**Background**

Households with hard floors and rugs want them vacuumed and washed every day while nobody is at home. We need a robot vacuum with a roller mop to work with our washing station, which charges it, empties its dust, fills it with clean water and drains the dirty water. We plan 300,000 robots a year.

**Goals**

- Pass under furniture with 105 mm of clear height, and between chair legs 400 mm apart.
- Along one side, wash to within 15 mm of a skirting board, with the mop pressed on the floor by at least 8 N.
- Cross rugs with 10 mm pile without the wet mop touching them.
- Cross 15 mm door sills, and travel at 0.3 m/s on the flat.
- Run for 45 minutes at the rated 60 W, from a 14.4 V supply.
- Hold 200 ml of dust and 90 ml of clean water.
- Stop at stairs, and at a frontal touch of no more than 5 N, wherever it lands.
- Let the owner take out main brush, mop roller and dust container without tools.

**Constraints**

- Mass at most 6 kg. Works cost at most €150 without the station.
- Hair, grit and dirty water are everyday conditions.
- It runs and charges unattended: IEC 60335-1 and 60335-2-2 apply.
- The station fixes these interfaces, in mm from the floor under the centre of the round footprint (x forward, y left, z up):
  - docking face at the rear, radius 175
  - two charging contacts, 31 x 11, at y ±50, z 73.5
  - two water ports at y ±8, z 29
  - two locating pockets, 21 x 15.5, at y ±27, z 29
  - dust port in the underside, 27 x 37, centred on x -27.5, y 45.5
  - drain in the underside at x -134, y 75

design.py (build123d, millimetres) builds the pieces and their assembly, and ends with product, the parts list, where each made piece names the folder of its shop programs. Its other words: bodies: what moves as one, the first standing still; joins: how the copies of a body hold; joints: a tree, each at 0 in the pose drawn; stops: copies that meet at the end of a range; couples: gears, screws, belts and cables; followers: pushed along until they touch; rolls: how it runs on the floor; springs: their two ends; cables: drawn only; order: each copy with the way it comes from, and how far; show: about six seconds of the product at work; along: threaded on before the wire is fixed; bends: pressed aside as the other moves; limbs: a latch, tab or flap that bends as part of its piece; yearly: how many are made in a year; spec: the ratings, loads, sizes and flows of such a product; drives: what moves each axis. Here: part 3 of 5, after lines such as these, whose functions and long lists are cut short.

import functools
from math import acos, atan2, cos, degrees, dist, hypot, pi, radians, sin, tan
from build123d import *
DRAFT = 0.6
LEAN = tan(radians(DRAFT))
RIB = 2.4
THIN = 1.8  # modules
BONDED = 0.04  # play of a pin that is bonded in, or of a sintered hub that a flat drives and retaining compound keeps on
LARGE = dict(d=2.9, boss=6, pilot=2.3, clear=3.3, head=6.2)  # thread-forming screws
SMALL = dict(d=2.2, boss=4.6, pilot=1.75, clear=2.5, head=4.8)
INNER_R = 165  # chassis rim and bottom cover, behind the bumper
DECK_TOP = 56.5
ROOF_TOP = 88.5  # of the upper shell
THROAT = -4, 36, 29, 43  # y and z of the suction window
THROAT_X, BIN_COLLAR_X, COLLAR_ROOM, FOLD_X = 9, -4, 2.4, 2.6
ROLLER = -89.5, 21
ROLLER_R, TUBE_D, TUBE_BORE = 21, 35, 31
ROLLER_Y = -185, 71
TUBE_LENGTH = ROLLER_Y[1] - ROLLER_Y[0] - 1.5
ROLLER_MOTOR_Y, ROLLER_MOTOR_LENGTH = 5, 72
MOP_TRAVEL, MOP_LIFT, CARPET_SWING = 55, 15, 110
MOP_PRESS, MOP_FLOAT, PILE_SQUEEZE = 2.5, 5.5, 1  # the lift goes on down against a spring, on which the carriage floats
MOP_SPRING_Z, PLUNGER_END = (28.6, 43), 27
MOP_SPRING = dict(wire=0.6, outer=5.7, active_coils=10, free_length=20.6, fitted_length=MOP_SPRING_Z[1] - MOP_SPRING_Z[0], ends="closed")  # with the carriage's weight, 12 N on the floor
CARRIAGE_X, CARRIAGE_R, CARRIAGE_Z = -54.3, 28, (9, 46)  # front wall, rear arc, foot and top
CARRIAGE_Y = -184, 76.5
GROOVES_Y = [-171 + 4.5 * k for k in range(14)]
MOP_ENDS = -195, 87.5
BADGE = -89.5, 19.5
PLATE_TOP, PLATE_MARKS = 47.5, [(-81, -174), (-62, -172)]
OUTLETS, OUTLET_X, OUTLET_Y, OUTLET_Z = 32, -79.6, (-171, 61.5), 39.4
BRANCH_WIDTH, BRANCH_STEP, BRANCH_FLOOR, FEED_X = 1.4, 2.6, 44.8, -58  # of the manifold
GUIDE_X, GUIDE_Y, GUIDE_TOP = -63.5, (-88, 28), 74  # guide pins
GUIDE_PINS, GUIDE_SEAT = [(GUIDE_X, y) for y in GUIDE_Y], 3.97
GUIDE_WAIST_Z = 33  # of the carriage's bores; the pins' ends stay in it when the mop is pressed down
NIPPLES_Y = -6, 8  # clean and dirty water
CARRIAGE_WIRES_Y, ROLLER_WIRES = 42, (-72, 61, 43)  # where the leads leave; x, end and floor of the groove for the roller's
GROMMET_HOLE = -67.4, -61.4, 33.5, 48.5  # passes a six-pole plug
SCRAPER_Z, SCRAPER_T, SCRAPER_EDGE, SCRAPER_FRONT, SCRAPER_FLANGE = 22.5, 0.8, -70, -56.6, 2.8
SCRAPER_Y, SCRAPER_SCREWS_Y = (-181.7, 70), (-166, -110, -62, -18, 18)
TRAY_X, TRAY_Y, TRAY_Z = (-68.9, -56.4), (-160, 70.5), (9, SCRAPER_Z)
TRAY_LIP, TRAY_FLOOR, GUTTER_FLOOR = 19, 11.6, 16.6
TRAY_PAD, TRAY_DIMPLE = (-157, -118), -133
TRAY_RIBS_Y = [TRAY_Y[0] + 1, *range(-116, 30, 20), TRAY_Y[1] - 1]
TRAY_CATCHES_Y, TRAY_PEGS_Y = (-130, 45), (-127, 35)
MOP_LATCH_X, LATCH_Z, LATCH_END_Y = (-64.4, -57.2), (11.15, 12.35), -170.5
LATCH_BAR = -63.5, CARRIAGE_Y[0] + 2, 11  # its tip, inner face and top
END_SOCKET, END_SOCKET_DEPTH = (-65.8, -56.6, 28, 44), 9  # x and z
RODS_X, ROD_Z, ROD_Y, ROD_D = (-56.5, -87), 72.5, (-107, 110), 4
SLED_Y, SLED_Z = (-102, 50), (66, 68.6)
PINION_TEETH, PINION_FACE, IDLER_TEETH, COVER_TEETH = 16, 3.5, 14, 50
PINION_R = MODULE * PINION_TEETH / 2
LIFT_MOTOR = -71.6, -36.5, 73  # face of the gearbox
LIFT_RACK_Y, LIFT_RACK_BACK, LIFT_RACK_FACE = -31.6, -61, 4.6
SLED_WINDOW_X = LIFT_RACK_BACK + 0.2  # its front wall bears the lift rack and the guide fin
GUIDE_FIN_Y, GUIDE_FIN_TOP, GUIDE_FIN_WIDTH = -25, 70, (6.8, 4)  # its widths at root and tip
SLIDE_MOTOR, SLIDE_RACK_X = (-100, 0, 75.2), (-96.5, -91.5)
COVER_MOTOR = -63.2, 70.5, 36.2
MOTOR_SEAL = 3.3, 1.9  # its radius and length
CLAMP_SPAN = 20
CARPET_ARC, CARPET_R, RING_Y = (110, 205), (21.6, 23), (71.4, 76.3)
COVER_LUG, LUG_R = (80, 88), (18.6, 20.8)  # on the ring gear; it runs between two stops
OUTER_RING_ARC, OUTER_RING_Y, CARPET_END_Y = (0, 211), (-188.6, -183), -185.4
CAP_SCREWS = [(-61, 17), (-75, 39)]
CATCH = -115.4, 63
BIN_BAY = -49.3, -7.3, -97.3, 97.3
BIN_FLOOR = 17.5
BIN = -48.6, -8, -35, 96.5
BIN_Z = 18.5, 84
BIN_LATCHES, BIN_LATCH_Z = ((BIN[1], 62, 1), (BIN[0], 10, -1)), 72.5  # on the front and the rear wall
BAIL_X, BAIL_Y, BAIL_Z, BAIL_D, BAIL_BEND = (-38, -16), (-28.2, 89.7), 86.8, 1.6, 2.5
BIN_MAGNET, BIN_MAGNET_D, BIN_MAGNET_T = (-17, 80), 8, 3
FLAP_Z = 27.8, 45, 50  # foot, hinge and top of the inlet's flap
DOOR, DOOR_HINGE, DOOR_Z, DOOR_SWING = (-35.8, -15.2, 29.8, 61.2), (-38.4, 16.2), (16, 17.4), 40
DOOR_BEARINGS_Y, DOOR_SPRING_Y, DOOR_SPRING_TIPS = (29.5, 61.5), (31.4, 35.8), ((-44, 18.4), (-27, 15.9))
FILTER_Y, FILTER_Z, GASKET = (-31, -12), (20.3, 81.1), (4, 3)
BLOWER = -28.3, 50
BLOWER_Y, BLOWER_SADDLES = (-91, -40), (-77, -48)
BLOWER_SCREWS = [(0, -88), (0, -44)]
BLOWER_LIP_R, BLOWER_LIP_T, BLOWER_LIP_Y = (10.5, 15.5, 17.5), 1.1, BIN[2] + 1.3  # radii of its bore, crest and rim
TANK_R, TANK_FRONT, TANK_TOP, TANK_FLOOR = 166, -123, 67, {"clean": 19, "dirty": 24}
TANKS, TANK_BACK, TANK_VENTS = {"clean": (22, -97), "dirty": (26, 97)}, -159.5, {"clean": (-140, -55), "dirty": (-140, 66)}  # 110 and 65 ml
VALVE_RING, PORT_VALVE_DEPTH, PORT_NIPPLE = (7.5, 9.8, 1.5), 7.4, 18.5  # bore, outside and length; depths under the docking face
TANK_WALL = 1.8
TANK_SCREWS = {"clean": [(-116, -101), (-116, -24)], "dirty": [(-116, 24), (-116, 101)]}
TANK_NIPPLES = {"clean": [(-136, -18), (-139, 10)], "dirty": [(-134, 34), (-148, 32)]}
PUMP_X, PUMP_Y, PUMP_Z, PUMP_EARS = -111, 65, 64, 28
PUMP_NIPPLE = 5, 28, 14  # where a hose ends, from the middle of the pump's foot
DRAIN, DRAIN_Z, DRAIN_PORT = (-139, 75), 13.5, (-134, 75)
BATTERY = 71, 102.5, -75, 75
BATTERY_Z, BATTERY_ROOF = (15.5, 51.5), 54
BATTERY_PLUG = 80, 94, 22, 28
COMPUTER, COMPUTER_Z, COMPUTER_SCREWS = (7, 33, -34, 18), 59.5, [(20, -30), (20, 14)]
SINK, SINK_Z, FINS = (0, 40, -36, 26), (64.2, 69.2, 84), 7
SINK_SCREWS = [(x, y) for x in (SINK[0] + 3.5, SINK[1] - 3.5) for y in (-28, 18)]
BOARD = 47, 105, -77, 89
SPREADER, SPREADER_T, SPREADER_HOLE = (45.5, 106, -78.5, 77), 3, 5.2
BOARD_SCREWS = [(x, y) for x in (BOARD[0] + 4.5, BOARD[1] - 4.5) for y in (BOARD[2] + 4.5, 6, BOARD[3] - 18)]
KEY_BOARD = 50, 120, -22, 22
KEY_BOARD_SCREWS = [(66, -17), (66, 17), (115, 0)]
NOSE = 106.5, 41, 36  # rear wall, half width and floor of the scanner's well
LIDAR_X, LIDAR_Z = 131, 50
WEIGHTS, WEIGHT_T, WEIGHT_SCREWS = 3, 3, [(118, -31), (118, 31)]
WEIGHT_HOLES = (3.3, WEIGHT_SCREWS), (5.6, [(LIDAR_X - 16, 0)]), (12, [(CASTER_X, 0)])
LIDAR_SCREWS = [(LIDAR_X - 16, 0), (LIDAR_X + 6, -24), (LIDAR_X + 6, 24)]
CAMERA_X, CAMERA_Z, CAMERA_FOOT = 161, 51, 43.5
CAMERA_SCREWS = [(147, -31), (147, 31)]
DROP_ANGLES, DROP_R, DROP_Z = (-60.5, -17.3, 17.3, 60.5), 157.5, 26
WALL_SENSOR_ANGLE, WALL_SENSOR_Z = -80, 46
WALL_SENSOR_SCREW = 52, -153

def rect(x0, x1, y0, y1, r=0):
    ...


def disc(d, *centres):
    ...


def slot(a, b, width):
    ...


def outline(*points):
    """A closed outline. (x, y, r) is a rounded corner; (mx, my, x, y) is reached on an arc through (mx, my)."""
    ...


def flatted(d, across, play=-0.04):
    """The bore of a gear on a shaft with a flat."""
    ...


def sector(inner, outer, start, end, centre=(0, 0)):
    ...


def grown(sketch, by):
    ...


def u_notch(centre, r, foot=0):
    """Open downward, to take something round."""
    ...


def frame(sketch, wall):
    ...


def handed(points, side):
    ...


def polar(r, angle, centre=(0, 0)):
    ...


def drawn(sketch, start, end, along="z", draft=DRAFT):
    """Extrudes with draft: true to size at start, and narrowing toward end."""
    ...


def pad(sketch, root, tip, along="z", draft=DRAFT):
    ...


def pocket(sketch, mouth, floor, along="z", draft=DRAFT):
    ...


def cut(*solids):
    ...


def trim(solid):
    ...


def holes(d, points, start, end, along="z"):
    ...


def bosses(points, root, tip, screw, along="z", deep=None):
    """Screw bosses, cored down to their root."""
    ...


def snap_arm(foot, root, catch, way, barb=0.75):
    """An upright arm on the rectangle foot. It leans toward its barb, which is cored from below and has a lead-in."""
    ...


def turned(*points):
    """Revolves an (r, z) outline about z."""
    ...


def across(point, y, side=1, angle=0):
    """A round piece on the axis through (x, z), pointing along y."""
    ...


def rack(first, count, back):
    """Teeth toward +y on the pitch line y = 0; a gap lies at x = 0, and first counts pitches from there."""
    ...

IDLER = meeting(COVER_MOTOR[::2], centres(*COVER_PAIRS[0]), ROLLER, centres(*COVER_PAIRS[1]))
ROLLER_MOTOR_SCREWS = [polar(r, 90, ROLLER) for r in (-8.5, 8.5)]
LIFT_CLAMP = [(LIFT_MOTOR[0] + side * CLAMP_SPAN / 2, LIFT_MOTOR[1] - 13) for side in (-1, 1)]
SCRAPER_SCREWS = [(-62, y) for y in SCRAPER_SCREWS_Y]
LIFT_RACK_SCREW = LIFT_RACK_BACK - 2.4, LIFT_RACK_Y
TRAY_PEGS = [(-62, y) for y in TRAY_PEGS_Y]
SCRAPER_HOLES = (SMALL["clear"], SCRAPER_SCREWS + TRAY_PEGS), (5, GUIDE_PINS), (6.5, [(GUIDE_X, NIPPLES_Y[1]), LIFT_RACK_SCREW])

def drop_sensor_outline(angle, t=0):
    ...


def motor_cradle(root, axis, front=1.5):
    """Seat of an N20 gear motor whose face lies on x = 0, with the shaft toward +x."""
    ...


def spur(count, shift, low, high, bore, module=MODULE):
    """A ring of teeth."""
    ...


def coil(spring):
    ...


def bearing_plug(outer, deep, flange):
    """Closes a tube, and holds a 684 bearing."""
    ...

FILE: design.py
# Mop carriage


def carriage_section(t=0, foot=CARRIAGE_Z[0]):
    """Across the carriage, grown by t."""
    top, r = CARRIAGE_Z[1] + t, CARRIAGE_R + t
    centre = ROLLER[0], CARRIAGE_Z[1] - CARRIAGE_R
    rear = polar(r, 179, centre)
    return outline((CARRIAGE_X + t + LEAN * (CARRIAGE_Z[0] - foot), foot), (CARRIAGE_X + t - LEAN * (top - CARRIAGE_Z[0]), top), polar(r, 90, centre),
                   polar(r, 135, centre) + rear, (rear[0] - tan(radians(1)) * (rear[1] - foot), foot))


def carriage_windows():
    """The drip tray snaps into these."""
    return [drawn(rect(y - 4.5, y + 4.5, TRAY_Z[1] - 4.05, TRAY_Z[1] - 0.5), CARRIAGE_X + 1, CARRIAGE_X - 2.2, "x") for y in TRAY_CATCHES_Y]


def carriage_end_cores():
    """The end cover's socket, and the room over the latch's bar."""
    right, (tip, face, top) = CARRIAGE_Y[0], LATCH_BAR
    return [drawn(rect(*END_SOCKET, 1), right - 1, right + END_SOCKET_DEPTH, "y"), drawn(rect(tip - 1, CARRIAGE_X - 1, top, END_SOCKET[2] - 1.6), right - 1, face, "y", 0)]


def outlets():
    first, last = OUTLET_Y
    return [(OUTLET_X, first + k * (last - first) / (OUTLETS - 1)) for k in range(OUTLETS)]


def feed(half):
    middle, nipple = sum(OUTLET_Y) / 2, NIPPLES_Y[0]
    return (rect(GUIDE_X - half, FEED_X + half, nipple - half, nipple + half) + rect(FEED_X - half, FEED_X + half, middle - half, nipple)
            + rect(OUTLET_X + 4 * BRANCH_STEP, FEED_X, middle - half, middle + half))


def manifold():
    """The feed forks five times, so that the way to each outlet is equally long and each gets its share of a pump's pulse."""
    half, x, ends, grooves = BRANCH_WIDTH / 2, OUTLET_X, [y for _, y in outlets()], []
    while len(ends) > 1:
        forks = list(zip(ends[::2], ends[1::2]))
        ends = [(a + b) / 2 for a, b in forks]
        grooves += [rect(x - half, x + half, a - half, b + half) for a, b in forks]
        grooves += [rect(x, x + BRANCH_STEP, y - half, y + half) for y in ends if len(ends) > 1]
        x += BRANCH_STEP
    return feed(1) + grooves


def wire_groove(t=0):
    """From the roller's motor into the dry box; the wires are laid in before the top plate closes it."""
    x, y, _ = ROLLER_WIRES
    return rect(x - 1.2 - t, x + 1.2 + t, y - 1.2 - t, CARRIAGE_Y[1] + 1) + rect(x, COVER_MOTOR[0], y - 1.2 - t, y + 1.2 + t)


def seal_notch(t=0):
    """Open upward, round the cover motor's shaft."""
    x, _, z = COVER_MOTOR
    return Rot(0, 0, 180) * u_notch((-x, -z), MOTOR_SEAL[0] + t, -CARRIAGE_Z[1])


def carriage_fittings():
    """What hangs from the carriage's roof."""
    top, seat_z, front = CARRIAGE_Z[1] - 1, SCRAPER_Z + SCRAPER_T, CARRIAGE_X - 1.2
    (x, face, z), (first, last) = COVER_MOTOR, OUTLET_Y
    with BuildPart() as fittings:
        pad(rect(OUTLET_X - 2, OUTLET_X + 4 * BRANCH_STEP + 2, first - 2.2, last + 2.2) + feed(2.4), top, BRANCH_FLOOR - 1.4, draft=0)
        pad(rect(OUTLET_X - 1.5, OUTLET_X + 1.5, first - 1.8, last + 1.8), top, OUTLET_Z)  # the pile wipes the outlets in this lip, so that no drop has to form
        pad(wire_groove(1.3), top, ROLLER_WIRES[2] - 1.2)
        pad(disc(8.2, *GUIDE_PINS), top, seat_z)
        pad(disc(6, (GUIDE_X, NIPPLES_Y[1])), top, TRAY_FLOOR + 1.1)  # sucks the tray empty
        bosses(SCRAPER_SCREWS, top, seat_z, SMALL, deep=9)
        pad(disc(9.2, LIFT_RACK_SCREW), top, PLUNGER_END)  # the spring's well
        pad(rect(END_SOCKET[0] - 1.6, front, CARRIAGE_Y[0] - 1, CARRIAGE_Y[0] + END_SOCKET_DEPTH + 1.6), top, END_SOCKET[2] - 1.6)
        pad(rect(x - 6.5, front, face - 33.9, face + 0.1 + MOTOR_SEAL[1]), top, z - 7.4)  # the cover motor's dry box; it also keeps the idler on its stub
        pad(rect(x - 4.5, x + 4, face - 11, face - 9.4), z - 7, seat_z)  # backs the scraper
        pad(rect(LATCH_BAR[0], front, CARRIAGE_Y[0] - 1, LATCH_BAR[1]), CARRIAGE_Z[0], LATCH_BAR[2], draft=0)
    return fittings.part


def make_mop_carriage(cored=True):
    (right, left), (foot, top) = CARRIAGE_Y, CARRIAGE_Z
    centre, (x, face, z) = (ROLLER[0], top - CARRIAGE_R), COVER_MOTOR
    with BuildPart() as carriage:
        pad(carriage_section(), right, left, "y", 0)
        for y in GROOVES_Y:
            groove = outline((CARRIAGE_R + 0.3, y - 1.8), (CARRIAGE_R + 0.3, y + 1.8), (CARRIAGE_R - 0.5, y))
            cut(across((centre[0] - 0.25, centre[1]), 0, 1, 172) * Solid.revolve(Plane.XZ.location * groove.face(), 85, Axis.Z))
        cut(drawn(carriage_section(-THIN, 0), right - 1, left + 1, "y", 0) - carriage_fittings())
        with BuildPart(mode=Mode.SUBTRACT):
            pad(manifold(), top, BRANCH_FLOOR, draft=0)
            pad(disc(1.1, *outlets()), top - 0.5, OUTLET_Z - 1, draft=0)
            pad(wire_groove(), top, ROLLER_WIRES[2])
            pad(rect(x - 5.25, x + 5.25, face - 32.4, face + 0.2), top, z - 6)
            pad(seal_notch(), face, face + 0.2 + MOTOR_SEAL[1], "y", 0)
            pad(rect(x - 1.8, x + 1.8, face, left + 1), top, top - 2, draft=0)  # the motor's shaft comes down through this
            for end in (top, SCRAPER_Z):  # for the guide pins: one round, one slotted
                pad(disc(4.12, (GUIDE_X, GUIDE_Y[0])) + slot((GUIDE_X, GUIDE_Y[1] - 0.3), (GUIDE_X, GUIDE_Y[1] + 0.3), 4.12), GUIDE_WAIST_Z, end, draft=-DRAFT)
            pad(disc(3.1, (GUIDE_X, NIPPLES_Y[1])), top, TRAY_Z[0])
            pad(disc(2.4, *SCRAPER_SCREWS), top, SCRAPER_Z + 11.5)
            pad(disc(6.3, LIFT_RACK_SCREW), top, MOP_SPRING_Z[0])
            pad(disc(4.3, LIFT_RACK_SCREW), MOP_SPRING_Z[0], PLUNGER_END, draft=0)
            pad(rect(CATCH[0] - 4, CATCH[0] + 2, CATCH[1] - 4.1, CATCH[1] + 4.1), foot, foot + 3, draft=0)
        if cored:
            cut(carriage_end_cores()[0], *carriage_windows())
        else:
            pad(rect(LATCH_BAR[0], CARRIAGE_X - 1, LATCH_BAR[2], END_SOCKET[2]), right, LATCH_BAR[1], "y", 0)
        trim(drawn(outline((-50, right), (-50, left), (-110.4, left), (-119, left - 7.6), (-119, right)), foot, top + 1))
    return carriage.part


def make_motor_seal():
    """Fills the notch in the dry box's end wall; its lip runs on the shaft."""
    (x, face, z), length = COVER_MOTOR, MOTOR_SEAL[1]
    with BuildPart() as seal:
        pad(seal_notch(0.2) & rect(x - 5, x + 5, 0, CARRIAGE_Z[1]), face + 0.1, face + length, "y", 0)
        holes(4, [(x, z)], face, face + 0.9, "y")
        holes(2.8, [(x, z)], face, face + length, "y")
    return seal.part


def make_mop_top_plate():
    """Welded on last; it closes the manifold and the dry box. The leads slide into its notch from the front."""
    top, (x, face, z) = CARRIAGE_Z[1], COVER_MOTOR
    nipples = [(GUIDE_X, y) for y in NIPPLES_Y]
    front, (root, tip), fin_y = SLED_WINDOW_X, GUIDE_FIN_WIDTH, (GUIDE_FIN_Y, GUIDE_FIN_Y + RIB)
    with BuildPart() as plate:
        pad(rect(front - root, front, *fin_y), PLATE_TOP, GUIDE_FIN_TOP)  # leans on the sled, so that the floor cannot cock the carriage on its pins
        pocket(outline((front - root, PLATE_TOP), (front - tip, GUIDE_FIN_TOP), (front - root, GUIDE_FIN_TOP)), *fin_y, "y", 0)
        pad(rect(ROLLER[0] + 1, CARRIAGE_X - 0.6, CARRIAGE_Y[0] + 0.5, CARRIAGE_Y[1] - 0.5, 1), top, PLATE_TOP, draft=0)
        pad(disc(3.8, *nipples), PLATE_TOP, PLATE_TOP + 6)
        pad(rect(x - 5, x + 5, face - 5, face - 3.6), top, z + 6)  # holds the motor down, and locates the plate
        pocket(disc(2, *nipples), top, PLATE_TOP + 6)
        holes(4.8, [(GUIDE_X, y) for y in (*GUIDE_Y, CARRIAGE_WIRES_Y)], top, PLATE_TOP)
        pocket(rect(GUIDE_X, CARRIAGE_X, CARRIAGE_WIRES_Y - 1.2, CARRIAGE_WIRES_Y + 1.2), top, PLATE_TOP, draft=0)
        holes(6.4, [LIFT_RACK_SCREW], top, PLATE_TOP)
        holes(11, PLATE_MARKS, PLATE_TOP, PLATE_TOP - 0.2)
    return plate.part


def make_scraper():
    """Its edge runs 1.5 deep in the pile where the roller stands furthest forward, so the water falls clear; the flange stiffens it."""
    right, left = SCRAPER_Y
    front, low, t = SCRAPER_FRONT, SCRAPER_Z, SCRAPER_T
    with BuildPart() as scraper:
        pad(outline((SCRAPER_EDGE, low), (front, low, 2 * t), (front, low + t + SCRAPER_FLANGE), (front - t, low + t + SCRAPER_FLANGE), (front - t, low + t, t), (SCRAPER_EDGE, low + t)), right, left, "y", 0)
        for d, points in SCRAPER_HOLES:
            holes(d, points, low, low + t)
    return scraper.part


def make_drip_tray():
    """Its rear lip touches the pile just under the scraper, and a gutter reaches out over the latch to the scraper's end."""
    (right, left), (foot, rim), (rear, front), end = TRAY_Y, TRAY_Z, TRAY_X, SCRAPER_Y[0]
    outside = outline((front, rim), (front - 0.15, foot), (rear + 1, foot), (rear, TRAY_LIP), (rear + 0.9, TRAY_LIP), (rear + 2.2, rim))
    inside = outline((front - 1.29, rim + 1), (front - 1.42, TRAY_FLOOR), (rear + 2, TRAY_FLOOR), (rear + 0.9, TRAY_LIP), (rear, rim + 1))
    stretch = lambda section, y0, y1, low: drawn(section, end - 1, left + 1, "y", 0) & drawn(rect(rear - 2, front + 2, y0, y1), rim + 1, low)
    with BuildPart() as tray:
        add([stretch(outside, right, left, foot), stretch(outside, end, right + 2, GUTTER_FLOOR - 1.3)])
        for y in range(-152, round(left), 20):
            pad(rect(rear, rear + 1.6, y - 0.5, y + 0.5), TRAY_LIP - 1.2, foot + 0.4)  # combs the pile
        cut(stretch(inside, right + 1.3, left - 1.3, TRAY_FLOOR), stretch(inside, end + 1.3, right + 3, GUTTER_FLOOR))
        for start, stop in zip(TRAY_RIBS_Y, TRAY_RIBS_Y[1:]):
            pocket(rect(rear + 2.2, front - 1.3, start + 0.6, stop - 0.6), foot, foot + 1.3, draft=0)
        pad(rect(rear + 3.2, front - 2.3, *TRAY_PAD, 0.6), foot + 1.3, foot + 0.2, draft=0)  # the thumb's pad, by which the tray is pushed off its catches
        pocket(rect(rear + 4.4, front - 3.5, TRAY_DIMPLE - 3.5, TRAY_DIMPLE + 3.5), foot, foot + 1.2, draft=30)
        for x, y in TRAY_PEGS:
            pad(rect(x - 1.3, x + 1.3, y - 0.75, y + 0.75), foot + 2, SCRAPER_Z + 1)  # locates it in the scraper
        for y in TRAY_CATCHES_Y:
            pad(outline((front - 0.6, rim - 4), (front + 1.2, rim - 4), (front + 1.18, rim - 3.5), (front, rim), (front - 0.6, rim)), y - 4, y + 4, "y", 0)
    return tray.part


def make_strainer():
    """A cup of wire mesh on the suction tube; it is rinsed when the tray is out."""
    with BuildPart() as cup:
        add(turned((0, 0), (3.05, 0), (3.05, 8), (2.7, 8), (2.65, 0.4), (0, 0.4)))
    return cup.part


def mount_outline(t=0):
    rim = polar(17.3 + t, 180, ROLLER)
    return outline((CARRIAGE_X + t, CARRIAGE_Z[0] - t), (CARRIAGE_X - 0.4 + t, CARRIAGE_Z[1] + t), (ROLLER[0] - 8, CARRIAGE_Z[1] + t), (rim[0], 38), rim,
                   polar(17.3 + t, 250, ROLLER) + (ROLLER[0] + ((17.3 + t) ** 2 - (ROLLER[1] - CARRIAGE_Z[0] + t) ** 2) ** 0.5, CARRIAGE_Z[0] - t))


def make_roller_mount():
    """Closes the carriage's inner end; its tube holds the motor and guides the roller."""
    inner, outer = CARRIAGE_Y[1], CARRIAGE_Y[1] + THIN
    stowed, shut = COVER_LUG[0], COVER_LUG[1] + CARPET_SWING
    with BuildPart() as mount:
        pad(mount_outline() + sector(16, LUG_R[1], shut, shut + 8, ROLLER), inner, outer, "y", 0)
        pad(sector(*LUG_R, stowed - 8, stowed, ROLLER) + sector(*LUG_R, shut, shut + 8, ROLLER), inner, inner - 1.5, "y", 0)  # the carpet cover's stops
        pad(disc(TUBE_BORE - 0.3, ROLLER), inner, ROLLER_MOTOR_Y - 2, "y")
        pad(disc(3, IDLER), inner, COVER_MOTOR[1] + 2, "y")
        bosses(CAP_SCREWS, outer - 0.5, MOP_ENDS[1] - 3.2, SMALL, "y")
        pocket(disc(26.8, ROLLER), outer, ROLLER_MOTOR_Y, "y")
        pocket(disc(7.2, ROLLER) + disc(3.3, *ROLLER_MOTOR_SCREWS), ROLLER_MOTOR_Y + 1, ROLLER_MOTOR_Y - 3, "y", 0)
        pocket(disc(3.3, COVER_MOTOR[::2]) + rect(ROLLER_WIRES[0] - 1.2, ROLLER_WIRES[0] + 1.2, ROLLER_WIRES[2] - 0.6, CARRIAGE_Z[1] + 1), inner, outer, "y", 0)
    return mount.part


def make_motor_cap():
    joint, end = CARRIAGE_Y[1] + THIN, MOP_ENDS[1]
    slant = lambda t: drawn(outline((-110 + 1.5 * t, joint - 1), (-50, joint - 1), (-50, end + 1), (-93.8 + 1.5 * t, end + 1), (-105.8 + 1.5 * t, joint + 1)), 0, 50, draft=0)
    with BuildPart() as cap:
        add(drawn(mount_outline(), joint, end, "y") & slant(0))
        cut(drawn(grown(mount_outline(), -1.5), joint, end - 1.5, "y") & slant(1.5))
        pad(disc(7, *CAP_SCREWS), end - 1, end - 3.2, "y", 0)
        holes(SMALL["head"], CAP_SCREWS, end, end - 1.9, "y")
        holes(SMALL["clear"], CAP_SCREWS, end, end - 4, "y")
    return cap.part


def make_roller_dog():
    """Sintered, for the flat of the motor's shaft bears 210 MPa at a stall; its three vanes drive the roller."""
    with BuildPart() as dog:
        pad(disc(8.2), 0, 8, draft=0)
        with PolarLocations(0, 3):
            pad(rect(3, 8, -1.4, 1.4, 0.5), 0, 8, draft=0)
        pocket(flatted(4, 3.5, BONDED), 0, 8, draft=0)
    return dog.part


def make_roller_socket():
    with BuildPart() as socket:
        pad(disc(TUBE_BORE), 0, 2.9, draft=0)
        pad(disc(TUBE_BORE - 0.3), 2.9, 10, draft=1)
        pocket(disc(TUBE_BORE - 3.6), 10, 8.2)
        pocket(disc(TUBE_BORE - 3.6) - disc(20.6), 10, 1.8)
        with BuildSketch() as star:
            Circle(4.25)
            with PolarLocations(0, 3):
                add(rect(3, 8.3, -1.55, 1.55))
        pocket(star.sketch, 0, 6.6)
        with PolarLocations(0, 3, 60):
            pocket(sector(6.2, 8.6, -28, 28), 0, 6.6)
    return socket.part


def make_roller_tube():
    with BuildPart() as tube:
        pad(disc(TUBE_D) - disc(TUBE_BORE), 0, TUBE_LENGTH, draft=0)
    return tube.part


def make_pile():
    with BuildPart() as pile:
        add(turned((TUBE_D / 2, 0), (ROLLER_R, 0, 1), (ROLLER_R, ROLLER_Y[1] - ROLLER_Y[0], 1), (TUBE_D / 2, ROLLER_Y[1] - ROLLER_Y[0])))
    return pile.part


def make_roller_plug():
    return bearing_plug(TUBE_BORE - 0.04, 7, TUBE_D - 0.4)

def make_mop_end_cover():
    """Its tongue sits in the carriage's socket and carries the roller's outer end; the carpet cover's outer ring runs in its groove."""
    outer, inner = MOP_ENDS[0] + 1.5, CARRIAGE_Y[0]
    slant = lambda t: drawn(outline((-50, inner + 9), (-119 + t, inner + 9), (-119 + t, inner - 2), (-110 + t, outer + t * 0.7), (-50, outer + t * 0.7)), 0, 50, draft=0)
    hub, tongue, (near, far) = 2 * (ROLLER_R - PILE_SQUEEZE) - 1.2, grown(rect(*END_SOCKET, 1), -0.08), CARPET_R
    face, front, track, top = ROLLER_Y[0] - 0.7, CARRIAGE_X - 1.7, ROLLER[0] + far + 1.8, CARRIAGE_Z[1] - 1.6
    with BuildPart() as cover:
        add(drawn(carriage_section(0.2), inner, outer, "y") & slant(0))
        pad(disc(hub, ROLLER), face, outer, "y")
        with BuildPart(mode=Mode.SUBTRACT):
            pad(outline((-69.5, 10.8), (front, 10.8), (front, END_SOCKET[2]), (track, END_SOCKET[2]), (track, 16), (-68.7, 16)), inner, outer + 1.8, "y", 1)
            pad(outline((END_SOCKET[0] - 1, top), (-78, top, 0.6), (END_SOCKET[0] - 1, 33.5, 0.6)), inner, outer + 1.8, "y", 1)
            pad(disc(hub - 3.6, ROLLER) + sector(hub / 2 - 3, near - 1.9, -6, 198, ROLLER), inner, outer + 1.8, "y", 1)
            pad(rect(-115.9, -68, 5, 12) + disc(2 * far + 0.8, ROLLER), inner, face, "y", 2)
            trim(slant(2.5))
        pocket(sector(near - 0.22, far + 0.22, OUTER_RING_ARC[0] - 4, OUTER_RING_ARC[1] + CARPET_SWING + 4, ROLLER), inner, OUTER_RING_Y[0] - 0.4, "y", 1)
        pad(disc(8, ROLLER), outer + 1, ROLLER_Y[0] - 0.5, "y")
        pad(disc(5.8, ROLLER), ROLLER_Y[0] - 0.5, ROLLER_Y[0], "y", 0)
        pad(tongue, inner, inner + END_SOCKET_DEPTH - 2.5, "y")
        pad(grown(tongue, -0.07), inner + END_SOCKET_DEPTH - 2.5, inner + END_SOCKET_DEPTH - 1, "y", 18)  # lead-in
        pocket(rect(END_SOCKET[0] + 1.7, END_SOCKET[1] - 1.7, END_SOCKET[2] + 1.7, END_SOCKET[3] - 1.7, 0.5), inner + END_SOCKET_DEPTH, outer + 1.8, "y")
        holes(4 + BONDED, [ROLLER], ROLLER_Y[0], outer + 1, "y")
        pocket(rect(*MOP_LATCH_X, LATCH_Z[0], LATCH_Z[0] + 8), outer + 1.9, outer + 1.3, "y", 0)  # seat of the latch
    return cover.part


def make_mop_badge():
    with BuildPart() as badge:
        pad(disc(17), 0, 1.5, draft=0)
        chamfer(badge.edges().sort_by(Axis.Z)[-1], 0.3)
    return badge.part


def end_pad_outline():
    centre = ROLLER[0], CARRIAGE_Z[1] - CARRIAGE_R
    return outline((CARRIAGE_X - 1.2, 33), (CARRIAGE_X - 1.2, CARRIAGE_Z[1] - 1.5), polar(CARRIAGE_R - 1.5, 90, centre), polar(CARRIAGE_R - 1.5, 116, centre) + polar(CARRIAGE_R - 1.5, 139, centre),
                   (-109.5, 14), polar(9.2, 235, BADGE), polar(9.2, 130, BADGE) + polar(9.2, 15, BADGE), (-79, 17), (-69, 17), (-69, 33))


def make_mop_end_pad():
    """Felt; it runs along the skirting board."""
    with BuildPart() as piece:
        pad(end_pad_outline(), 0, 1.5, draft=0)
    return piece.part


def make_mop_latch():
    """Rooted in the end cover. Its button drops behind the carriage's bar; pressed up with 4 N, it lets go."""
    (low, high), root, hook, end = LATCH_Z, MOP_ENDS[0] + 2.8, LATCH_BAR[1] + 0.15, LATCH_END_Y
    button = LATCH_BAR[2] - 0.7
    with BuildPart() as latch:
        pad(outline((root, low), (hook, low), (hook, button), (end - 2.5, button), (end, low + 0.2), (end, high), (root + 1.6, high, 1), (root + 1.6, low + 8), (root, low + 8)), *MOP_LATCH_X, "x")
    return latch.part


def make_rear_catch():
    """Guides the carpet cover's edge back into the carriage."""
    x, y = CATCH
    foot = CARRIAGE_Z[0]
    with BuildPart() as catch:
        pad(rect(x - 2.3, x + 2.2, y - 4, y + 4, 0.6), foot, foot + 3, draft=0)
        pad(rect(x - 0.3, x + 1.4, y - 4, y + 4), foot + 3, foot + 5.9, draft=0)
        for ridge in (-1.2, 1.2):
            pocket(rect(x - 3, x + 3, y + ridge - 0.5, y + ridge + 0.5), foot, foot + 0.3, draft=0)
    return catch.part


def make_carpet_cover():
    """Lies along y, with its middle up."""
    half = (CARPET_ARC[1] - CARPET_ARC[0]) / 2
    with BuildPart() as cover:
        pad(sector(*CARPET_R, 90 - half, 90 + half), CARPET_END_Y - 1, RING_Y[1], "y", 0)
        trim(drawn(rect(-20, 20, CARPET_END_Y, RING_Y[1] - 1.6), 14, 24))
    return cover.part


def make_ring_gear():
    length, arc, lug = RING_Y[1] - RING_Y[0], (-CARPET_ARC[1], -CARPET_ARC[0]), (-COVER_LUG[1], -COVER_LUG[0])
    with BuildPart() as ring:
        pad(sector(TUBE_BORE / 2, CARPET_R[0], arc[0], lug[1]) + (disc(33.2) - disc(TUBE_BORE)), 0, 1.4, draft=0)
        pad(sector(CARPET_R[0] - 1.5, CARPET_R[0], *arc), 1.4, length - 1.6, draft=0)
        pad(sector(*LUG_R, *lug), 1.4, length, draft=0.5)
        add(spur(COVER_TEETH, 0, 1.4, length, TUBE_BORE))
    return ring.part


def make_outer_ring():
    """Carries the carpet cover's outer end in the end cover's groove. It is open toward the floor, and the roller passes through it."""
    (start, end), (right, left) = OUTER_RING_ARC, OUTER_RING_Y
    with BuildPart() as ring:
        pad(sector(*CARPET_R, -end, -start), CARPET_END_Y - right, 0)
        pad(sector(*CARPET_R, -end, -CARPET_ARC[1]) + sector(*CARPET_R, -CARPET_ARC[0], -start), CARPET_END_Y - right, left - right, draft=0)
    return ring.part


def make_idler():
    with BuildPart() as idler:
        add(spur(IDLER_TEETH, 0, 0, PINION_FACE, 3.15))
    return idler.part


# Slide and lift


def sled_bores():
    return [[drawn(disc(ROD_D + 0.2, *[(x, ROD_Z) for x in RODS_X]), end - way, end + way * 7, "y", 0)] for end, way in zip(SLED_Y, (1, -1))]


def make_sled(cored=True):
    """Die cast; the guide pins' holes are cored, then drilled and reamed."""
    (right, left), (low, high) = SLED_Y, SLED_Z
    x, y, z = LIFT_MOTOR
    pitch_z = SLIDE_MOTOR[2] - PINION_R
    with BuildPart() as sled:
        pad(rect(SLIDE_RACK_X[0], RODS_X[0] + 3.8, right, left, 1), low, high)
        for rod in RODS_X:
            lug = outline((rod - 3.75, high), (rod + 3.75, high), polar(3.6, 1, (rod, ROD_Z)), (rod, ROD_Z + 3.6) + polar(3.6, 179, (rod, ROD_Z)))
            add([drawn(lug, end, end + way * 6, "y", 0) & drawn(rect(rod - 3.9, rod + 3.9, end, end + way * 6), low, 80) for end, way in zip(SLED_Y, (1, -1))])
        pad(rect(x - 10.7, x - 7.9, right + 2, left - 2), high, ROD_Z)  # rib
        pad(disc(8.2, *GUIDE_PINS), high, GUIDE_TOP)
        pad(disc(8.2, *GUIDE_PINS), low, PLATE_TOP + MOP_LIFT)
        pocket(rect(x - 6.15, x + 6.15, y - 33, y + 0.15), high, z - 5, draft=0)
        add(Pos(x, y) * Rot(0, 0, 90) * motor_cradle(z - 5.5, z))
        bosses(LIFT_CLAMP, high - 0.5, z + 5, SMALL | {"pilot": 1.9}, deep=6)
        add(drawn(Pos(SLIDE_MOTOR[1], pitch_z) * rack(-28, 31, pitch_z - high + 0.5), *SLIDE_RACK_X, "x", 0) & drawn(rect(*SLIDE_RACK_X, right, left), low, 80))
        pocket(disc(3.4, *GUIDE_PINS), GUIDE_TOP, PLATE_TOP + MOP_LIFT)
        pocket(rect(x - PINION_R - 1.2, SLED_WINDOW_X, y + 1.6, LIFT_RACK_Y + 10.5) + disc(6.4, LIFT_RACK_SCREW), low, high + 5, draft=-DRAFT)
        pocket(rect(GUIDE_X - 3.5, GUIDE_X + 3.5, NIPPLES_Y[0] - 4, NIPPLES_Y[1] + 4, 2) + rect(*GROMMET_HOLE, 1.5), high, low)
        if cored:
            cut(*sum(sled_bores(), []))
            holes(GUIDE_SEAT, GUIDE_PINS, PLATE_TOP + MOP_LIFT, GUIDE_TOP)
    return sled.part


def lift_rack_pilot():
    return [drawn(disc(SMALL["pilot"], LIFT_RACK_SCREW), PLUNGER_END - 1, PLUNGER_END + 10.5)]


def make_lift_rack(cored=True):
    """Its plunger presses the carriage down through a spring, and lifts it by a washer. The lug lands on the sled, and the carriage on the toe."""
    x, _, z = LIFT_MOTOR
    pitch, back, top, foot, lug = x + PINION_R, LIFT_RACK_BACK, z + 2.2, PLATE_TOP + MOP_FLOAT, SLED_Z[1] + MOP_PRESS
    right, left = LIFT_RACK_Y - LIFT_RACK_FACE / 2, LIFT_RACK_Y + LIFT_RACK_FACE / 2
    with BuildPart() as piece:
        pad(Pos(pitch, z) * Rot(0, 0, 90) * rack(-9, 10, 1.5) + outline((pitch + 0.9, foot), (back, foot), (back, lug), (back + 2, lug), (back + 2, lug + 2), (back, top), (pitch + 0.9, top)), right, left, "y", 0)
        pad(rect(pitch + 1.3, back - 0.4, foot, foot + 2), left, left + 2.9, "y", 0)
        pad(disc(6, LIFT_RACK_SCREW), foot, MOP_SPRING_Z[1], draft=0)
        pad(disc(4.1, LIFT_RACK_SCREW), MOP_SPRING_Z[1], PLUNGER_END, draft=0)
        for way, end in ((-1, foot + 4), (1, foot - 1.2)):  # core the plunger out
            pocket(rect(LIFT_RACK_SCREW[0] - 0.9, LIFT_RACK_SCREW[0] + 1.1, MOP_SPRING_Z[1] + 1.5, end, 0.5), LIFT_RACK_Y + 3.1 * way, LIFT_RACK_Y + 0.7 * way, "y")
        if cored:
            cut(*lift_rack_pilot())
    return piece.part


def make_mop_spring():
    return coil(MOP_SPRING)


def make_motor_clamp():
    with BuildPart() as clamp:
        pad(slot((-CLAMP_SPAN / 2, 0), (CLAMP_SPAN / 2, 0), 5), 0, 2, draft=0)
        holes(SMALL["clear"], [(-CLAMP_SPAN / 2, 0), (CLAMP_SPAN / 2, 0)], 0, 2)
    return clamp.part


def make_rod_clamp():
    half = (RODS_X[0] - RODS_X[1]) / 2
    with BuildPart() as clamp:
        pad(rect(-half - 3, half + 3, -3.2, 3.2, 1), 0, 2.8, draft=0)
        holes(LARGE["clear"], [(0, 0)], 0, 2.8)
    return clamp.part


def make_guide_rod():
    with BuildPart() as rod:
        pad(disc(ROD_D), 0, ROD_Y[1] - ROD_Y[0], draft=0)
    return rod.part


# Air


def bin_openings():
    """The inlet with its collar, and the outlet behind the filter."""
    return [drawn(rect(*THROAT, 2.5), BIN_COLLAR_X + 1, BIN[1] - 3, "x")], [drawn(disc(27, BLOWER), BIN[2] - 1, BIN[2] + 3, "y")]


def make_dust_bin(cored=True):
    (x0, x1, y0, y1), (floor, rim) = BIN, BIN_Z
    left, right, low, high = THROAT
    plan = rect(*BIN, 4)
    with BuildPart() as dust_bin:
        pad(plan, rim, BIN_FLOOR)
        pad(rect(x1 - 3, BIN_COLLAR_X + 0.4, left - COLLAR_ROOM - 1.9, right + COLLAR_ROOM + 1.9), rim, low - 3.5)  # collar
        for x, y, way in BIN_LATCHES:
            pad(rect(x - way, x + 0.8 * way, y - 4, y + 4), rim, BIN_LATCH_Z)  # the lid's latch hooks under it
        pocket(grown(plan, -1.9), rim, floor + 1.8)
        pocket(rect(x1 - 4, BIN_COLLAR_X - 1.5, left - COLLAR_ROOM, right + COLLAR_ROOM), rim, low - 1.6)
        pocket(grown(plan, -2.4), BIN_FLOOR, floor, draft=0)
        for x in (x0 + 3.2, x1 - 3.2):
            pad(rect(x - 2, x + 2, FILTER_Y[1] - 0.6, FILTER_Y[1] + 2.2), floor + 1, rim - 3.2)  # hold the filter
        for y in DOOR_BEARINGS_Y:
            pad(rect(DOOR_HINGE[0] - 1.3, DOOR_HINGE[0] + 1.3, y - 1.2, y + 1.2), floor, DOOR_HINGE[1] + 1.3, draft=0)  # locates and closes the door's bearing
        pocket(grown(rect(*DOOR, 3), -2.2), floor - 1, floor + 2, draft=0)
        if cored:
            cut(*sum(bin_openings(), []))
    return dust_bin.part


def bin_mouth(t):
    left, right, *_ = THROAT
    return grown(grown(rect(*BIN, 4), -1.9) + rect(BIN[1] - 4, BIN_COLLAR_X - 1.5, left - COLLAR_ROOM, right + COLLAR_ROOM), t)


def make_bin_seal():
    """It is squeezed by a sixth."""
    with BuildPart() as seal:
        pad(bin_mouth(0.25) - bin_mouth(-1.25), BIN_Z[1], BIN_Z[1] - 2.6, draft=0)
    return seal.part


def make_filter_gasket():
    """Squeezed by 30% between the filter and the bin's outlet wall."""
    rim = rect(BIN[0] + 3.3, BIN[1] - 3.3, *FILTER_Z, GASKET[0] + 0.5)
    with BuildPart() as gasket:
        pad(rim - grown(rim, -GASKET[0]), 0, GASKET[1], draft=0)
    return gasket.part


def bail_holes():
    return [[drawn(disc(BAIL_D + 0.2, (BAIL_X[0], BAIL_Z)), end - way, end + 4.2 * way, "y", 0)] for end, way in ((BIN[2], 1), (BIN[3], -1))]


def make_bin_lid(cored=True):
    """Two latches with square barbs lock it to the bin, which is lifted by the bail on it."""
    x0, x1, y0, y1 = BIN
    left, right, *_ = THROAT
    plan, rim, dish = rect(*BIN, 4), BIN_Z[1], rect(BAIL_X[1] - 16, BAIL_X[1] + 0.3, 18, 42, 4)
    top = rim + 1.8
    with BuildPart() as lid:
        pad(plan + rect(x1 - 2, BIN_COLLAR_X - 0.6, left - COLLAR_ROOM - 0.8, right + COLLAR_ROOM + 0.8), rim, top, draft=0)
        pad(bin_mouth(-1.25) - grown(grown(plan, -1.9), -2.9) - rect(x1 - 6, BIN_COLLAR_X - 4.4, left + 0.5, right - 0.5), rim, rim - 2.8, draft=0)
        pad(grown(dish, 1.6), rim, top - 7.6, draft=10)  # a fingertip gets under the bail here
        pocket(dish, top, top - 6, draft=10)
        pad(disc(BIN_MAGNET_D + 2.6, BIN_MAGNET), rim, top - BIN_MAGNET_T - 1.2, draft=0)
        holes(BIN_MAGNET_D, [BIN_MAGNET], top, top - BIN_MAGNET_T)
        for end, way in ((y0, 1), (y1, -1)):
            pad(rect(BAIL_X[0] - 2.6, BAIL_X[0] + 2.6, end, end + 4 * way), top, ROOF_TOP + 0.1, draft=0)
        for x, y, way in BIN_LATCHES:
            near, far = sorted((x + way, x + 2.4 * way))
            pad(rect(x - way, x + 2.4 * way, y - 6, y + 6), rim, top, draft=0)
            pocket(rect(x - 0.4 * way, x + way, y - 4.3, y + 4.3), rim, top, draft=0)
            add(snap_arm((near, far, y - 4, y + 4), -rim, 0.05 - BIN_LATCH_Z, (-way, 0)).mirror(Plane.XY))
        if cored:
            cut(*sum(bail_holes(), []))
    return lid.part


def bail_corners():
    (hinge, bar), (right, left) = BAIL_X, BAIL_Y
    return [(x, y, BAIL_Z) for x, y in ((hinge, BIN[2] + 0.2), (hinge, right), (bar, right), (bar, left), (hinge, left), (hinge, BIN[3] - 0.2))]


def make_bail():
    with BuildPart() as bail:
        with BuildLine():
            FilletPolyline(*bail_corners(), radius=BAIL_BEND)
        with BuildSketch(Plane(bail_corners()[0], z_dir=(0, 1, 0))):
            Circle(BAIL_D / 2)
        sweep()
    return bail.part


def make_inlet_flap():
    """Hangs over the inlet, inside, by its top edge. The air bends it open, and the dirt presses it shut."""
    with BuildPart() as flap:
        pad(rect(THROAT[0] - 1.3, THROAT[1] + 1.3, FLAP_Z[0], FLAP_Z[2], 1), 0, 0.5, draft=0)
    return flap.part


def make_dust_door():
    """Shuts the emptying port against 4 times the weight of a full bin's dust; the station's suction opens it, until its tail meets the bin."""
    (x, z), (low, high), tail = DOOR_HINGE, DOOR_Z, 2.5
    corner = polar(tail, 90 + degrees(acos((BIN_Z[0] - z) / tail)) + DOOR_SWING, DOOR_HINGE)
    with BuildPart() as door:
        pad(rect(*DOOR, 3), low, high, draft=0)
        pad(disc(2.4, DOOR_HINGE), DOOR_BEARINGS_Y[0] - 1.4, DOOR_BEARINGS_Y[1] + 1.4, "y", 0)
        pad(rect(corner[0], DOOR[0] + 1, z, corner[1]), DOOR_SPRING_Y[1] + 0.6, DOOR_BEARINGS_Y[1] - 1.5, "y", 0)
    return door.part


def make_door_seal():
    """Squeezed by a quarter."""
    with BuildPart() as seal:
        pad(rect(*DOOR, 3) - grown(rect(*DOOR, 3), -2.2), 0, 1.5, draft=0)
    return seal.part


def make_door_bearing():
    """Stands with its notch along y."""
    x, z = DOOR_HINGE
    with BuildPart() as bearing:
        pad(rect(x - 2.35, x + 2.35, z - 2.5, BIN_Z[0], 0.4) - slot((x, z), (x, z + 5), 2.6), -1.2, 1.2, "y", 0)
    return bearing.part


def make_door_spring():
    """One leg lies under the bin's floor, the other under the door; it is wound up by 100 degrees, to 4.4 N mm."""
    (x, z), (near, far), (fixed, moving) = DOOR_HINGE, DOOR_SPRING_Y, DOOR_SPRING_TIPS
    with BuildPart() as spring:
        pad(disc(3.5, DOOR_HINGE) - disc(2.7, DOOR_HINGE), near, far, "y", 0)
        for root, tip, y in (((x, z + 1.55), fixed, near + 0.3), ((x + 1.5, moving[1] - 0.1), moving, far - 0.3)):
            start, end = Vector(root[0], y, root[1]), Vector(tip[0], y, tip[1])
            add(Solid.make_cylinder(0.19, (end - start).length, Plane(start, z_dir=end - start)))
    return spring.part


def make_blower_sleeve():
    """Damps the blower, and seals its inlet with a thin lip, which the suction draws onto the bin. The lip's rim turns back, so that the bin slides past it."""
    (bore, crest, rim), t = BLOWER_LIP_R, BLOWER_LIP_T
    length, tip = BLOWER_Y[1] - BLOWER_Y[0], BLOWER_LIP_Y - BLOWER_Y[0]
    flange, neck, root, edge = length + 1.5, bore + 1.5, tip - 3, tip - 1.3
    with BuildPart() as sleeve:
        add(turned((18.8, 6), (20.7, 6), (20.7, length), (19.2, flange), (neck, flange, 0.6), (neck, root), (bore, root), (bore, length), (18.8, length)))
        add(turned((bore, root), (neck, root), (crest, tip - t), (rim, edge - t), (rim, edge), (crest, tip, 0.5)))
    return sleeve.part


def make_blower_cover():
    x0, x1, y0, _ = BIN_BAY
    seat_z = BIN_Z[1] - 3
    with BuildPart() as cover:
        pad(rect(x0 - 2, 4, y0 - 2, BLOWER_Y[1] + 2, 2), seat_z, seat_z + 2, draft=0)
        for y in BLOWER_SADDLES:
            pad(rect(x0 + 0.6, x1 - 0.6, y - 1.1, y + 1.1), seat_z, BLOWER[1] + 8)
        holes(41.2, [BLOWER], *BLOWER_Y, "y")
        holes(LARGE["clear"], BLOWER_SCREWS, seat_z, seat_z + 2)
    return cover.part


def make_muffler():
    with BuildPart() as foam:
        pad(rect(-10, 10, -21, 21, 2), 0, 5, draft=0)
    return foam.part


def make_touch_foam():
    """Conductive; it carries the key board's touch pads up to the shell."""
    with BuildPart() as foam:
        pad(rect(-2.5, 2.5, -2.5, 2.5, 0.8), 0, 5.2, draft=0)
    return foam.part


def make_battery_pad():
    with BuildPart() as foam:
        pad(rect(-13, 13, -60, 60, 3), 0, 3.5, draft=0)
    return foam.part


# Water


def tank_outline(which):
    (near, far), r, front = TANKS[which], TANK_R, TANK_FRONT
    on_rim = lambda y: (-((r**2 - y**2) ** 0.5), y)
    corner = (r**2 - TANK_BACK**2) ** 0.5 * far / abs(far)
    rear = [(-145, near), (-145, -25), (TANK_BACK, -25)] if which == "clean" else [(TANK_BACK, near)]
    return outline((front, far), (front, near), *rear, (TANK_BACK, corner), on_rim((corner + far) / 2) + on_rim(far))


def tank(which, floor):
    with BuildPart() as shell:
        pad(tank_outline(which), TANK_TOP, floor)
        pocket(grown(tank_outline(which), -TANK_WALL), TANK_TOP, floor + TANK_WALL)
        if which == "dirty":
            holes(6, [DRAIN_PORT], floor, floor + TANK_WALL)
    return shell.part


def tank_lid(which):
    """Welded on; the clean tank's first nipple has a tube that reaches down near the floor."""
    front, nipples = TANK_FRONT, TANK_NIPPLES[which]
    near, far = TANKS[which]
    with BuildPart() as lid:
        ears = [slot((front - 2.5, min(max(y, min(near, far) + 4), max(near, far) - 4)), (x, y), 7) for x, y in TANK_SCREWS[which]]
        pad(tank_outline(which) + ears, TANK_TOP, TANK_TOP + 2, draft=0)
        pad(frame(grown(tank_outline(which), -TANK_WALL - 1.3), 1.2), TANK_TOP, TANK_TOP - 2, draft=0)  # locates it for welding
        pad(disc(3.8, *nipples), TANK_TOP + 2, TANK_TOP + 7)
        if which == "clean":
            pad(disc(6, nipples[0]), TANK_TOP, TANK_FLOOR[which] + 4)
            pocket(disc(1.9, nipples[0]), TANK_TOP + 7, TANK_FLOOR[which], draft=-DRAFT)
        holes(4, [TANK_VENTS[which]], TANK_TOP, TANK_TOP + 2)  # under a membrane that passes air and no water
        pocket(disc(1.85, *nipples), TANK_TOP + 7, TANK_TOP, draft=-DRAFT)
        holes(LARGE["clear"], TANK_SCREWS[which], TANK_TOP, TANK_TOP + 2)
    return lid.part


def make_clean_tank():
    return tank("clean", TANK_FLOOR["clean"])


def make_dirty_tank():
    return tank("dirty", TANK_FLOOR["dirty"])


def make_clean_tank_lid():
    return tank_lid("clean")


def make_dirty_tank_lid():
    return tank_lid("dirty")


def drain_outline(width):
    return slot((DRAIN[0] - 3, DRAIN[1]), (DRAIN[0] + 5, DRAIN[1]), width)


def make_drain_fitting():
    """The station's spout enters here and pushes the valve open."""
    top = TANK_FLOOR["dirty"]
    with BuildPart() as fitting:
        pad(drain_outline(19), top, DRAIN_Z)
        pocket(drain_outline(15.4), DRAIN_Z, top - 2)
        pad(disc(12.2, DRAIN_PORT), top - 1, DRAIN_Z)
        pad(disc(9.6, (DRAIN[0] - 3, DRAIN[1])), top - 1, DRAIN_Z + 4)
        holes(VALVE_RING[1] + 0.05, [DRAIN_PORT], DRAIN_Z, DRAIN_Z + 2.5)
        pocket(disc(7, DRAIN_PORT), DRAIN_Z + 2.5, top)
        pocket(disc(4.4, (DRAIN[0] - 3.4, DRAIN[1])), DRAIN_Z + 4, top - 2)
    return fitting.part


def make_valve_ring():
    """Shuts a valve's flange in."""
    return ring(*VALVE_RING)


def make_drain_valve():
    """A cup whose floor is slit; a spout opens it."""
    with BuildPart() as valve:
        add(turned((0, -1), (4.6, -1), (4.6, 0), (3.75, 0), (3.7, 5), (2.3, 5), (2.2, 0.2), (0, 0.2)))  # the slit is lanced after moulding and left out here
    return valve.part


# Boards


def board(edge, screws):
    x0, x1, y0, y1 = edge
    with BuildPart() as bare:
        pad(rect(0, x1 - x0, 0, y1 - y0, 3), 0, 1.6, draft=0)
        holes(SMALL["clear"], [(x - x0, y - y0) for x, y in screws], 0, 1.6)
    return bare.part


def make_main_board():
    return board(BOARD, BOARD_SCREWS)


def make_key_board():
    return board(KEY_BOARD, KEY_BOARD_SCREWS)


# Standard parts


def screw(d, length, head, high, tip):
    with BuildPart() as piece:
        add(turned((0, -length), (d / 2 - tip * 0.5, -length), (d / 2, tip - length), (d / 2, 0), (head / 2, 0), (head / 2, high * 0.5), (head * 0.32, high), (0, high)))
        pocket(rect(-head / 4, head / 4, -0.3, 0.3) + rect(-0.3, 0.3, -head / 4, head / 4), high, high * 0.4, draft=0)
    return piece.part


def tapping_screw(d, length):
    return screw(d, length, *{2.2: (4.2, 1.83, 1.76), 2.9: (5.5, 2.41, 2.32)}[d])


def pan_screw(d, length):
    return screw(d, length, *{2: (4, 1.6, 0.24), 2.5: (5, 2.1, 0.27), 3: (5.6, 2.4, 0.3)}[d])


def dowel(d, length):
    with BuildPart() as pin:
        pad(disc(d), 0, length, draft=0)
        chamfer(pin.edges().filter_by(GeomType.CIRCLE), d / 10)
    return pin.part


def ring(bore, outer, length):
    with BuildPart() as piece:
        pad(disc(outer) - disc(bore) if bore else disc(outer), 0, length, draft=0)
    return piece.part


def bearing_rings(bore, outer, width):
    race = round(bore + 0.32 * (outer - bore), 1)
    return ring(bore, race, width), ring(race + 0.4, outer, width)


def make_grommet():
    hole, (low, high) = rect(*GROMMET_HOLE, 1.5), SLED_Z
    with BuildPart() as grommet:
        pad(grown(hole, 0.1), low, high, draft=0)
        for face, way in ((low, -1), (high, 1)):
            pad(grown(hole, 0.6), face, face + way, draft=0)
        pocket(grown(hole, -0.7), low - 1, high + 1, draft=0)
    return grommet.part


def make_e_clip():
    with BuildPart() as clip:
        pad(disc(7) - disc(3.2) - outline((0, -1.35), (4, -1.6), (4, 1.6), (0, 1.35)), 0, 0.6, draft=0)
    return clip.part


# Motors: the face lies on z = 0, the shaft points along +z


def can_motor(d, length, boss, shaft, screw_d, screw_r, tail):
    """The fixed part; tail is the encoder's cap, if it has one."""
    with BuildPart() as can:
        add(turned((0, boss[1]), (boss[0] / 2, boss[1]), (boss[0] / 2, 0), (d / 2, 0, 0.8), (d / 2, -length, 0.8), (0, -length)))
        if tail:
            pad(disc(d - 6), -length, -length - tail, draft=0)
        else:
            pad(rect(-1, 1, d / 2 - 3.4, d / 2 - 3) + rect(-1, 1, 3 - d / 2, 3.4 - d / 2), -length, -length - 2.5, draft=0)  # solder tags
        holes(shaft + 0.1, [(0, 0)], boss[1], -4)
        holes(screw_d, [(-screw_r, 0), (screw_r, 0)], 0, -3.5)
    return can.part


def motor_shaft(d, length, flat=None):
    with BuildPart() as shaft:
        pad(disc(d), -3.95, length, draft=0)
        if flat:
            pocket(rect(flat - d / 2, d, -d, d), {4: 2.6, 3: 2.2}.get(d, 1.5), length, draft=0)
    return shaft.part


def motor_threads(d, pitch, r):
    return [{"male": False, "d": d, "pitch": pitch, "from": [x, 0, 0], "to": [x, 0, -3.5]} for x in (-r, r)]


def make_n20_case():
    with BuildPart() as case:
        pad(rect(-6, 6, -5, 5), 0, -9, draft=0)
        pad(disc(12) & rect(-6, 6, -5, 5), -9, -24, draft=0)
        pad(rect(-6, 6, -5, 5, 1), -24, -32, draft=0)  # encoder
        pad(disc(4), 0, 0.8, draft=0)
        holes(3.1, [(0, 0)], 0.8, -4)
    return case.part


def make_blower_housing():
    length = BLOWER_Y[1] - BLOWER_Y[0]
    with BuildPart() as housing:
        add(turned((17.5, 0), (19, 0), (19, length), (9, length), (9, length - 1.5), (17.5, length - 1.5)))
        add(turned((0, 0), (12.5, 0), (12.5, length - 14), (1.6, length - 14), (1.6, length - 20), (0, length - 20)))
        with PolarLocations(0, 6):
            pad(rect(12, 18, -0.5, 0.5), length - 30, length - 15, draft=0)  # guide vanes
    return housing.part


def make_blower_impeller():
    length = BLOWER_Y[1] - BLOWER_Y[0]
    with BuildPart() as impeller:
        add(turned((0, length - 19.95), (1.5, length - 19.95), (1.5, length - 13), (15, length - 13), (15, length - 12), (3, length - 8), (1.5, length - 4), (0, length - 4)))
        with PolarLocations(0, 9):
            pad(outline((5, -0.4), (14.2, -4.6), (14.4, -3.8), (5, 0.4)), length - 12.5, length - 2.5, draft=0)
    return impeller.part


# Other units


def make_pump():
    """Lies along y, with its two nipples toward -y."""
    x, _, z = PUMP_NIPPLE
    with BuildPart() as pump:
        pad(slot((0, -PUMP_EARS), (0, PUMP_EARS), 6) + rect(-8, 8, -23, 23), 0, 1.6, draft=0)
        pad(disc(20, (0, 10.5)), -3, 24, "y", 0)
        pad(rect(-10, 10, 0.5, 20.5, 3), -23, -3, "y", 0)
        pad(disc(3.6, (-x, z), (x, z)) - disc(2, (-x, z), (x, z)), -23, -29, "y", 0)
        holes(SMALL["clear"], [(0, -PUMP_EARS), (0, PUMP_EARS)], 0, 1.6)
    return pump.part


def make_battery():
    x0, x1, y0, y1 = BATTERY
    with BuildPart() as pack:
        pad(rect(x0, x1, *BATTERY_Z, 3), y0, y1, "y", 0)
        pocket(rect(*BATTERY_PLUG, 1), y1, y1 - 5, "y", 0)  # socket
    return pack.part


def make_battery_plug():
    with BuildPart() as plug:
        pad(rect(*BATTERY_PLUG, 1), BATTERY[3] - 5, BATTERY[3] + 8, "y", 0)
    return plug.part


def chip_outline():
    x0, x1, y0, y1 = COMPUTER
    return Pos((x0 + x1) / 2, (y0 + y1) / 2) * rect(-9, 9, -9, 9, 1)


def make_computer():
    with BuildPart() as module:
        pad(rect(*COMPUTER, 2), COMPUTER_Z, COMPUTER_Z + 1.6, draft=0)
        pad(chip_outline(), COMPUTER_Z + 1.6, COMPUTER_Z + 3.6, draft=0)
        holes(SMALL["clear"], COMPUTER_SCREWS, COMPUTER_Z, COMPUTER_Z + 1.6)
    return module.part


def make_thermal_pad():
    with BuildPart() as gap_filler:
        pad(chip_outline(), 0, 1.5, draft=0)
    return gap_filler.part


def make_board_pad():
    with BuildPart() as gap_filler:
        pad(rect(-15, 15, -15, 15, 1), 0, 3.5, draft=0)
    return gap_filler.part

def make_heat_spreader():
    """Takes up to 6 W from the charging path and the bridges; it is notched under the antenna."""
    x0, x1, y0, y1 = SPREADER
    with BuildPart() as plate:
        pad(outline((x0, y0, 3), (x1, y0, 3), (x1, -32, 3), (x1 - 12, -32, 3), (x1 - 12, -2, 3), (x1, -2, 3), (x1, y1, 3), (x0, y1, 3)), 0, SPREADER_T, draft=0)
        holes(SPREADER_HOLE, BOARD_SCREWS, 0, SPREADER_T)
    return plate.part


def make_counterweight():
    """A stack of these keeps 2 N on the caster when the tanks are full and the mop is lifted."""
    rear, side, step, front = NOSE[0] + 1.5, NOSE[1] - 1.5, LIDAR_X + 1.5, LIDAR_X + 12
    half = [(rear, side, 3), (step, side, 3), (step, 19, 3), (front, 19, 3)]
    with BuildPart() as plate:
        pad(outline(*half, *handed(half[::-1], -1)), 0, WEIGHT_T, draft=0)
        for d, points in WEIGHT_HOLES:
            holes(d, points, 0, WEIGHT_T)
    return plate.part


def sink_section():
    """Corners in x and z: a base with two flanges, and the fins."""
    (x0, x1, *_), (low, root, tip) = SINK, SINK_Z
    step = (x1 - x0 - 16) / (FINS - 1)
    fins = [(x1 - 8 - k * step + dx, z) for k in range(FINS) for dx, z in ((1.2, root), (0.9, tip), (-0.9, tip), (-1.2, root))]
    return [(x0, low), (x1, low), (x1, root), *fins, (x0, root)]


def make_heat_sink():
    with BuildPart() as sink:
        pad(outline(*sink_section()), *SINK[2:], "y", 0)
        holes(SMALL["clear"], SINK_SCREWS, *SINK_Z[:2])
    return sink.part


def make_filter():
    """It has 24 pleats, 220 cm2. Its frame is a wedge, so that the gasket is squeezed only as it lands."""
    x0, x1, *_ = BIN
    with BuildPart() as cartridge:
        pad(rect(x0 + 2.6, x1 - 2.6, *FILTER_Y), *FILTER_Z[::-1])
        for z in [FILTER_Z[0] + 5 + 2.2 * k for k in range(24)]:
            pocket(outline((FILTER_Y[1] + 0.1, z - 0.9), (FILTER_Y[1] + 0.1, z + 0.9), (FILTER_Y[0] + 1.5, z)), x0 + 7, x1 - 7, "x", 0)  # pleats
    return cartridge.part


def make_filter_screen():
    """Keeps fluff out of the pleats."""
    with BuildPart() as screen:
        pad(rect(BIN[0] + 5.6, BIN[1] - 5.6, FILTER_Z[0] + 1, FILTER_Z[1] - 1, 1), 0, -0.6, draft=0)
    return screen.part


def block(length, width, height):
    """A small sensor; it is stuck on by its face on z = 0."""
    with BuildPart() as sensor:
        pad(rect(-length / 2, length / 2, -width / 2, width / 2, 0.6), 0, height, draft=0)
    return sensor.part


def ear(root, screw_at, low, high):
    pad(slot(root, screw_at, 6), low, high, draft=0)
    holes(SMALL["clear"], [screw_at], low, high)


def make_scanner():
    centre = LIDAR_X, 0
    with BuildPart() as scanner:
        for point in LIDAR_SCREWS:
            ear(centre, point, LIDAR_Z, LIDAR_Z + 2)
        add(Pos(*centre) * turned((0, LIDAR_Z), (12.5, LIDAR_Z), (12.5, LIDAR_Z + 5), (13.4, LIDAR_Z + 6), (13.4, 60), (13, 60), (13, 75.5, 1.5), (0, 75.5)))
    return scanner.part


def make_camera():
    with BuildPart() as camera:
        pad(rect(-36, 36, CAMERA_FOOT, CAMERA_Z + 8, 2), CAMERA_X - 10, CAMERA_X, "x", 0)
        pocket(disc(7, (0, CAMERA_Z)) + disc(5, (-27, CAMERA_Z), (27, CAMERA_Z), (-9, CAMERA_Z)), CAMERA_X, CAMERA_X - 1, "x", 0)
        for x, y in CAMERA_SCREWS:
            ear((x + 6, y), (x, y), CAMERA_FOOT, CAMERA_FOOT + 2)
    return camera.part


def make_wall_sensor():
    with BuildPart() as sensor:
        pad(Rot(0, 0, WALL_SENSOR_ANGLE) * (rect(155.6, 170, -17, 17) & disc(2 * INNER_R + 1.6)), WALL_SENSOR_Z, 62, draft=0)
        ear(polar(159, WALL_SENSOR_ANGLE + 5), WALL_SENSOR_SCREW, DECK_TOP, DECK_TOP + 2)
    return sensor.part


def make_drop_sensor():
    with BuildPart() as sensor:
        pad(drop_sensor_outline(0), DROP_Z, DROP_Z + 7, draft=0)
        for y in (-3.7, 3.7):
            pocket(rect(DROP_R - 3.2, DROP_R + 3.2, y - 3, y + 3), DROP_Z, DROP_Z + 2.5, draft=0)
            pad(disc(4, (DROP_R, y)), DROP_Z + 2.5, DROP_Z + 0.7, draft=0)
    return sensor.part


def make_light_barrier():
    """A fork that hangs through the deck; its ear is toward +y."""
    with BuildPart() as fork:
        pad(rect(-3.2, 3.2, -6.2, 6.2), -10, 3, draft=0)
        pocket(rect(-4, 4, -1.7, 1.7), -10, -3, draft=0)
        ear((0, 7), (0, 10), 0, 2)
    return fork.part
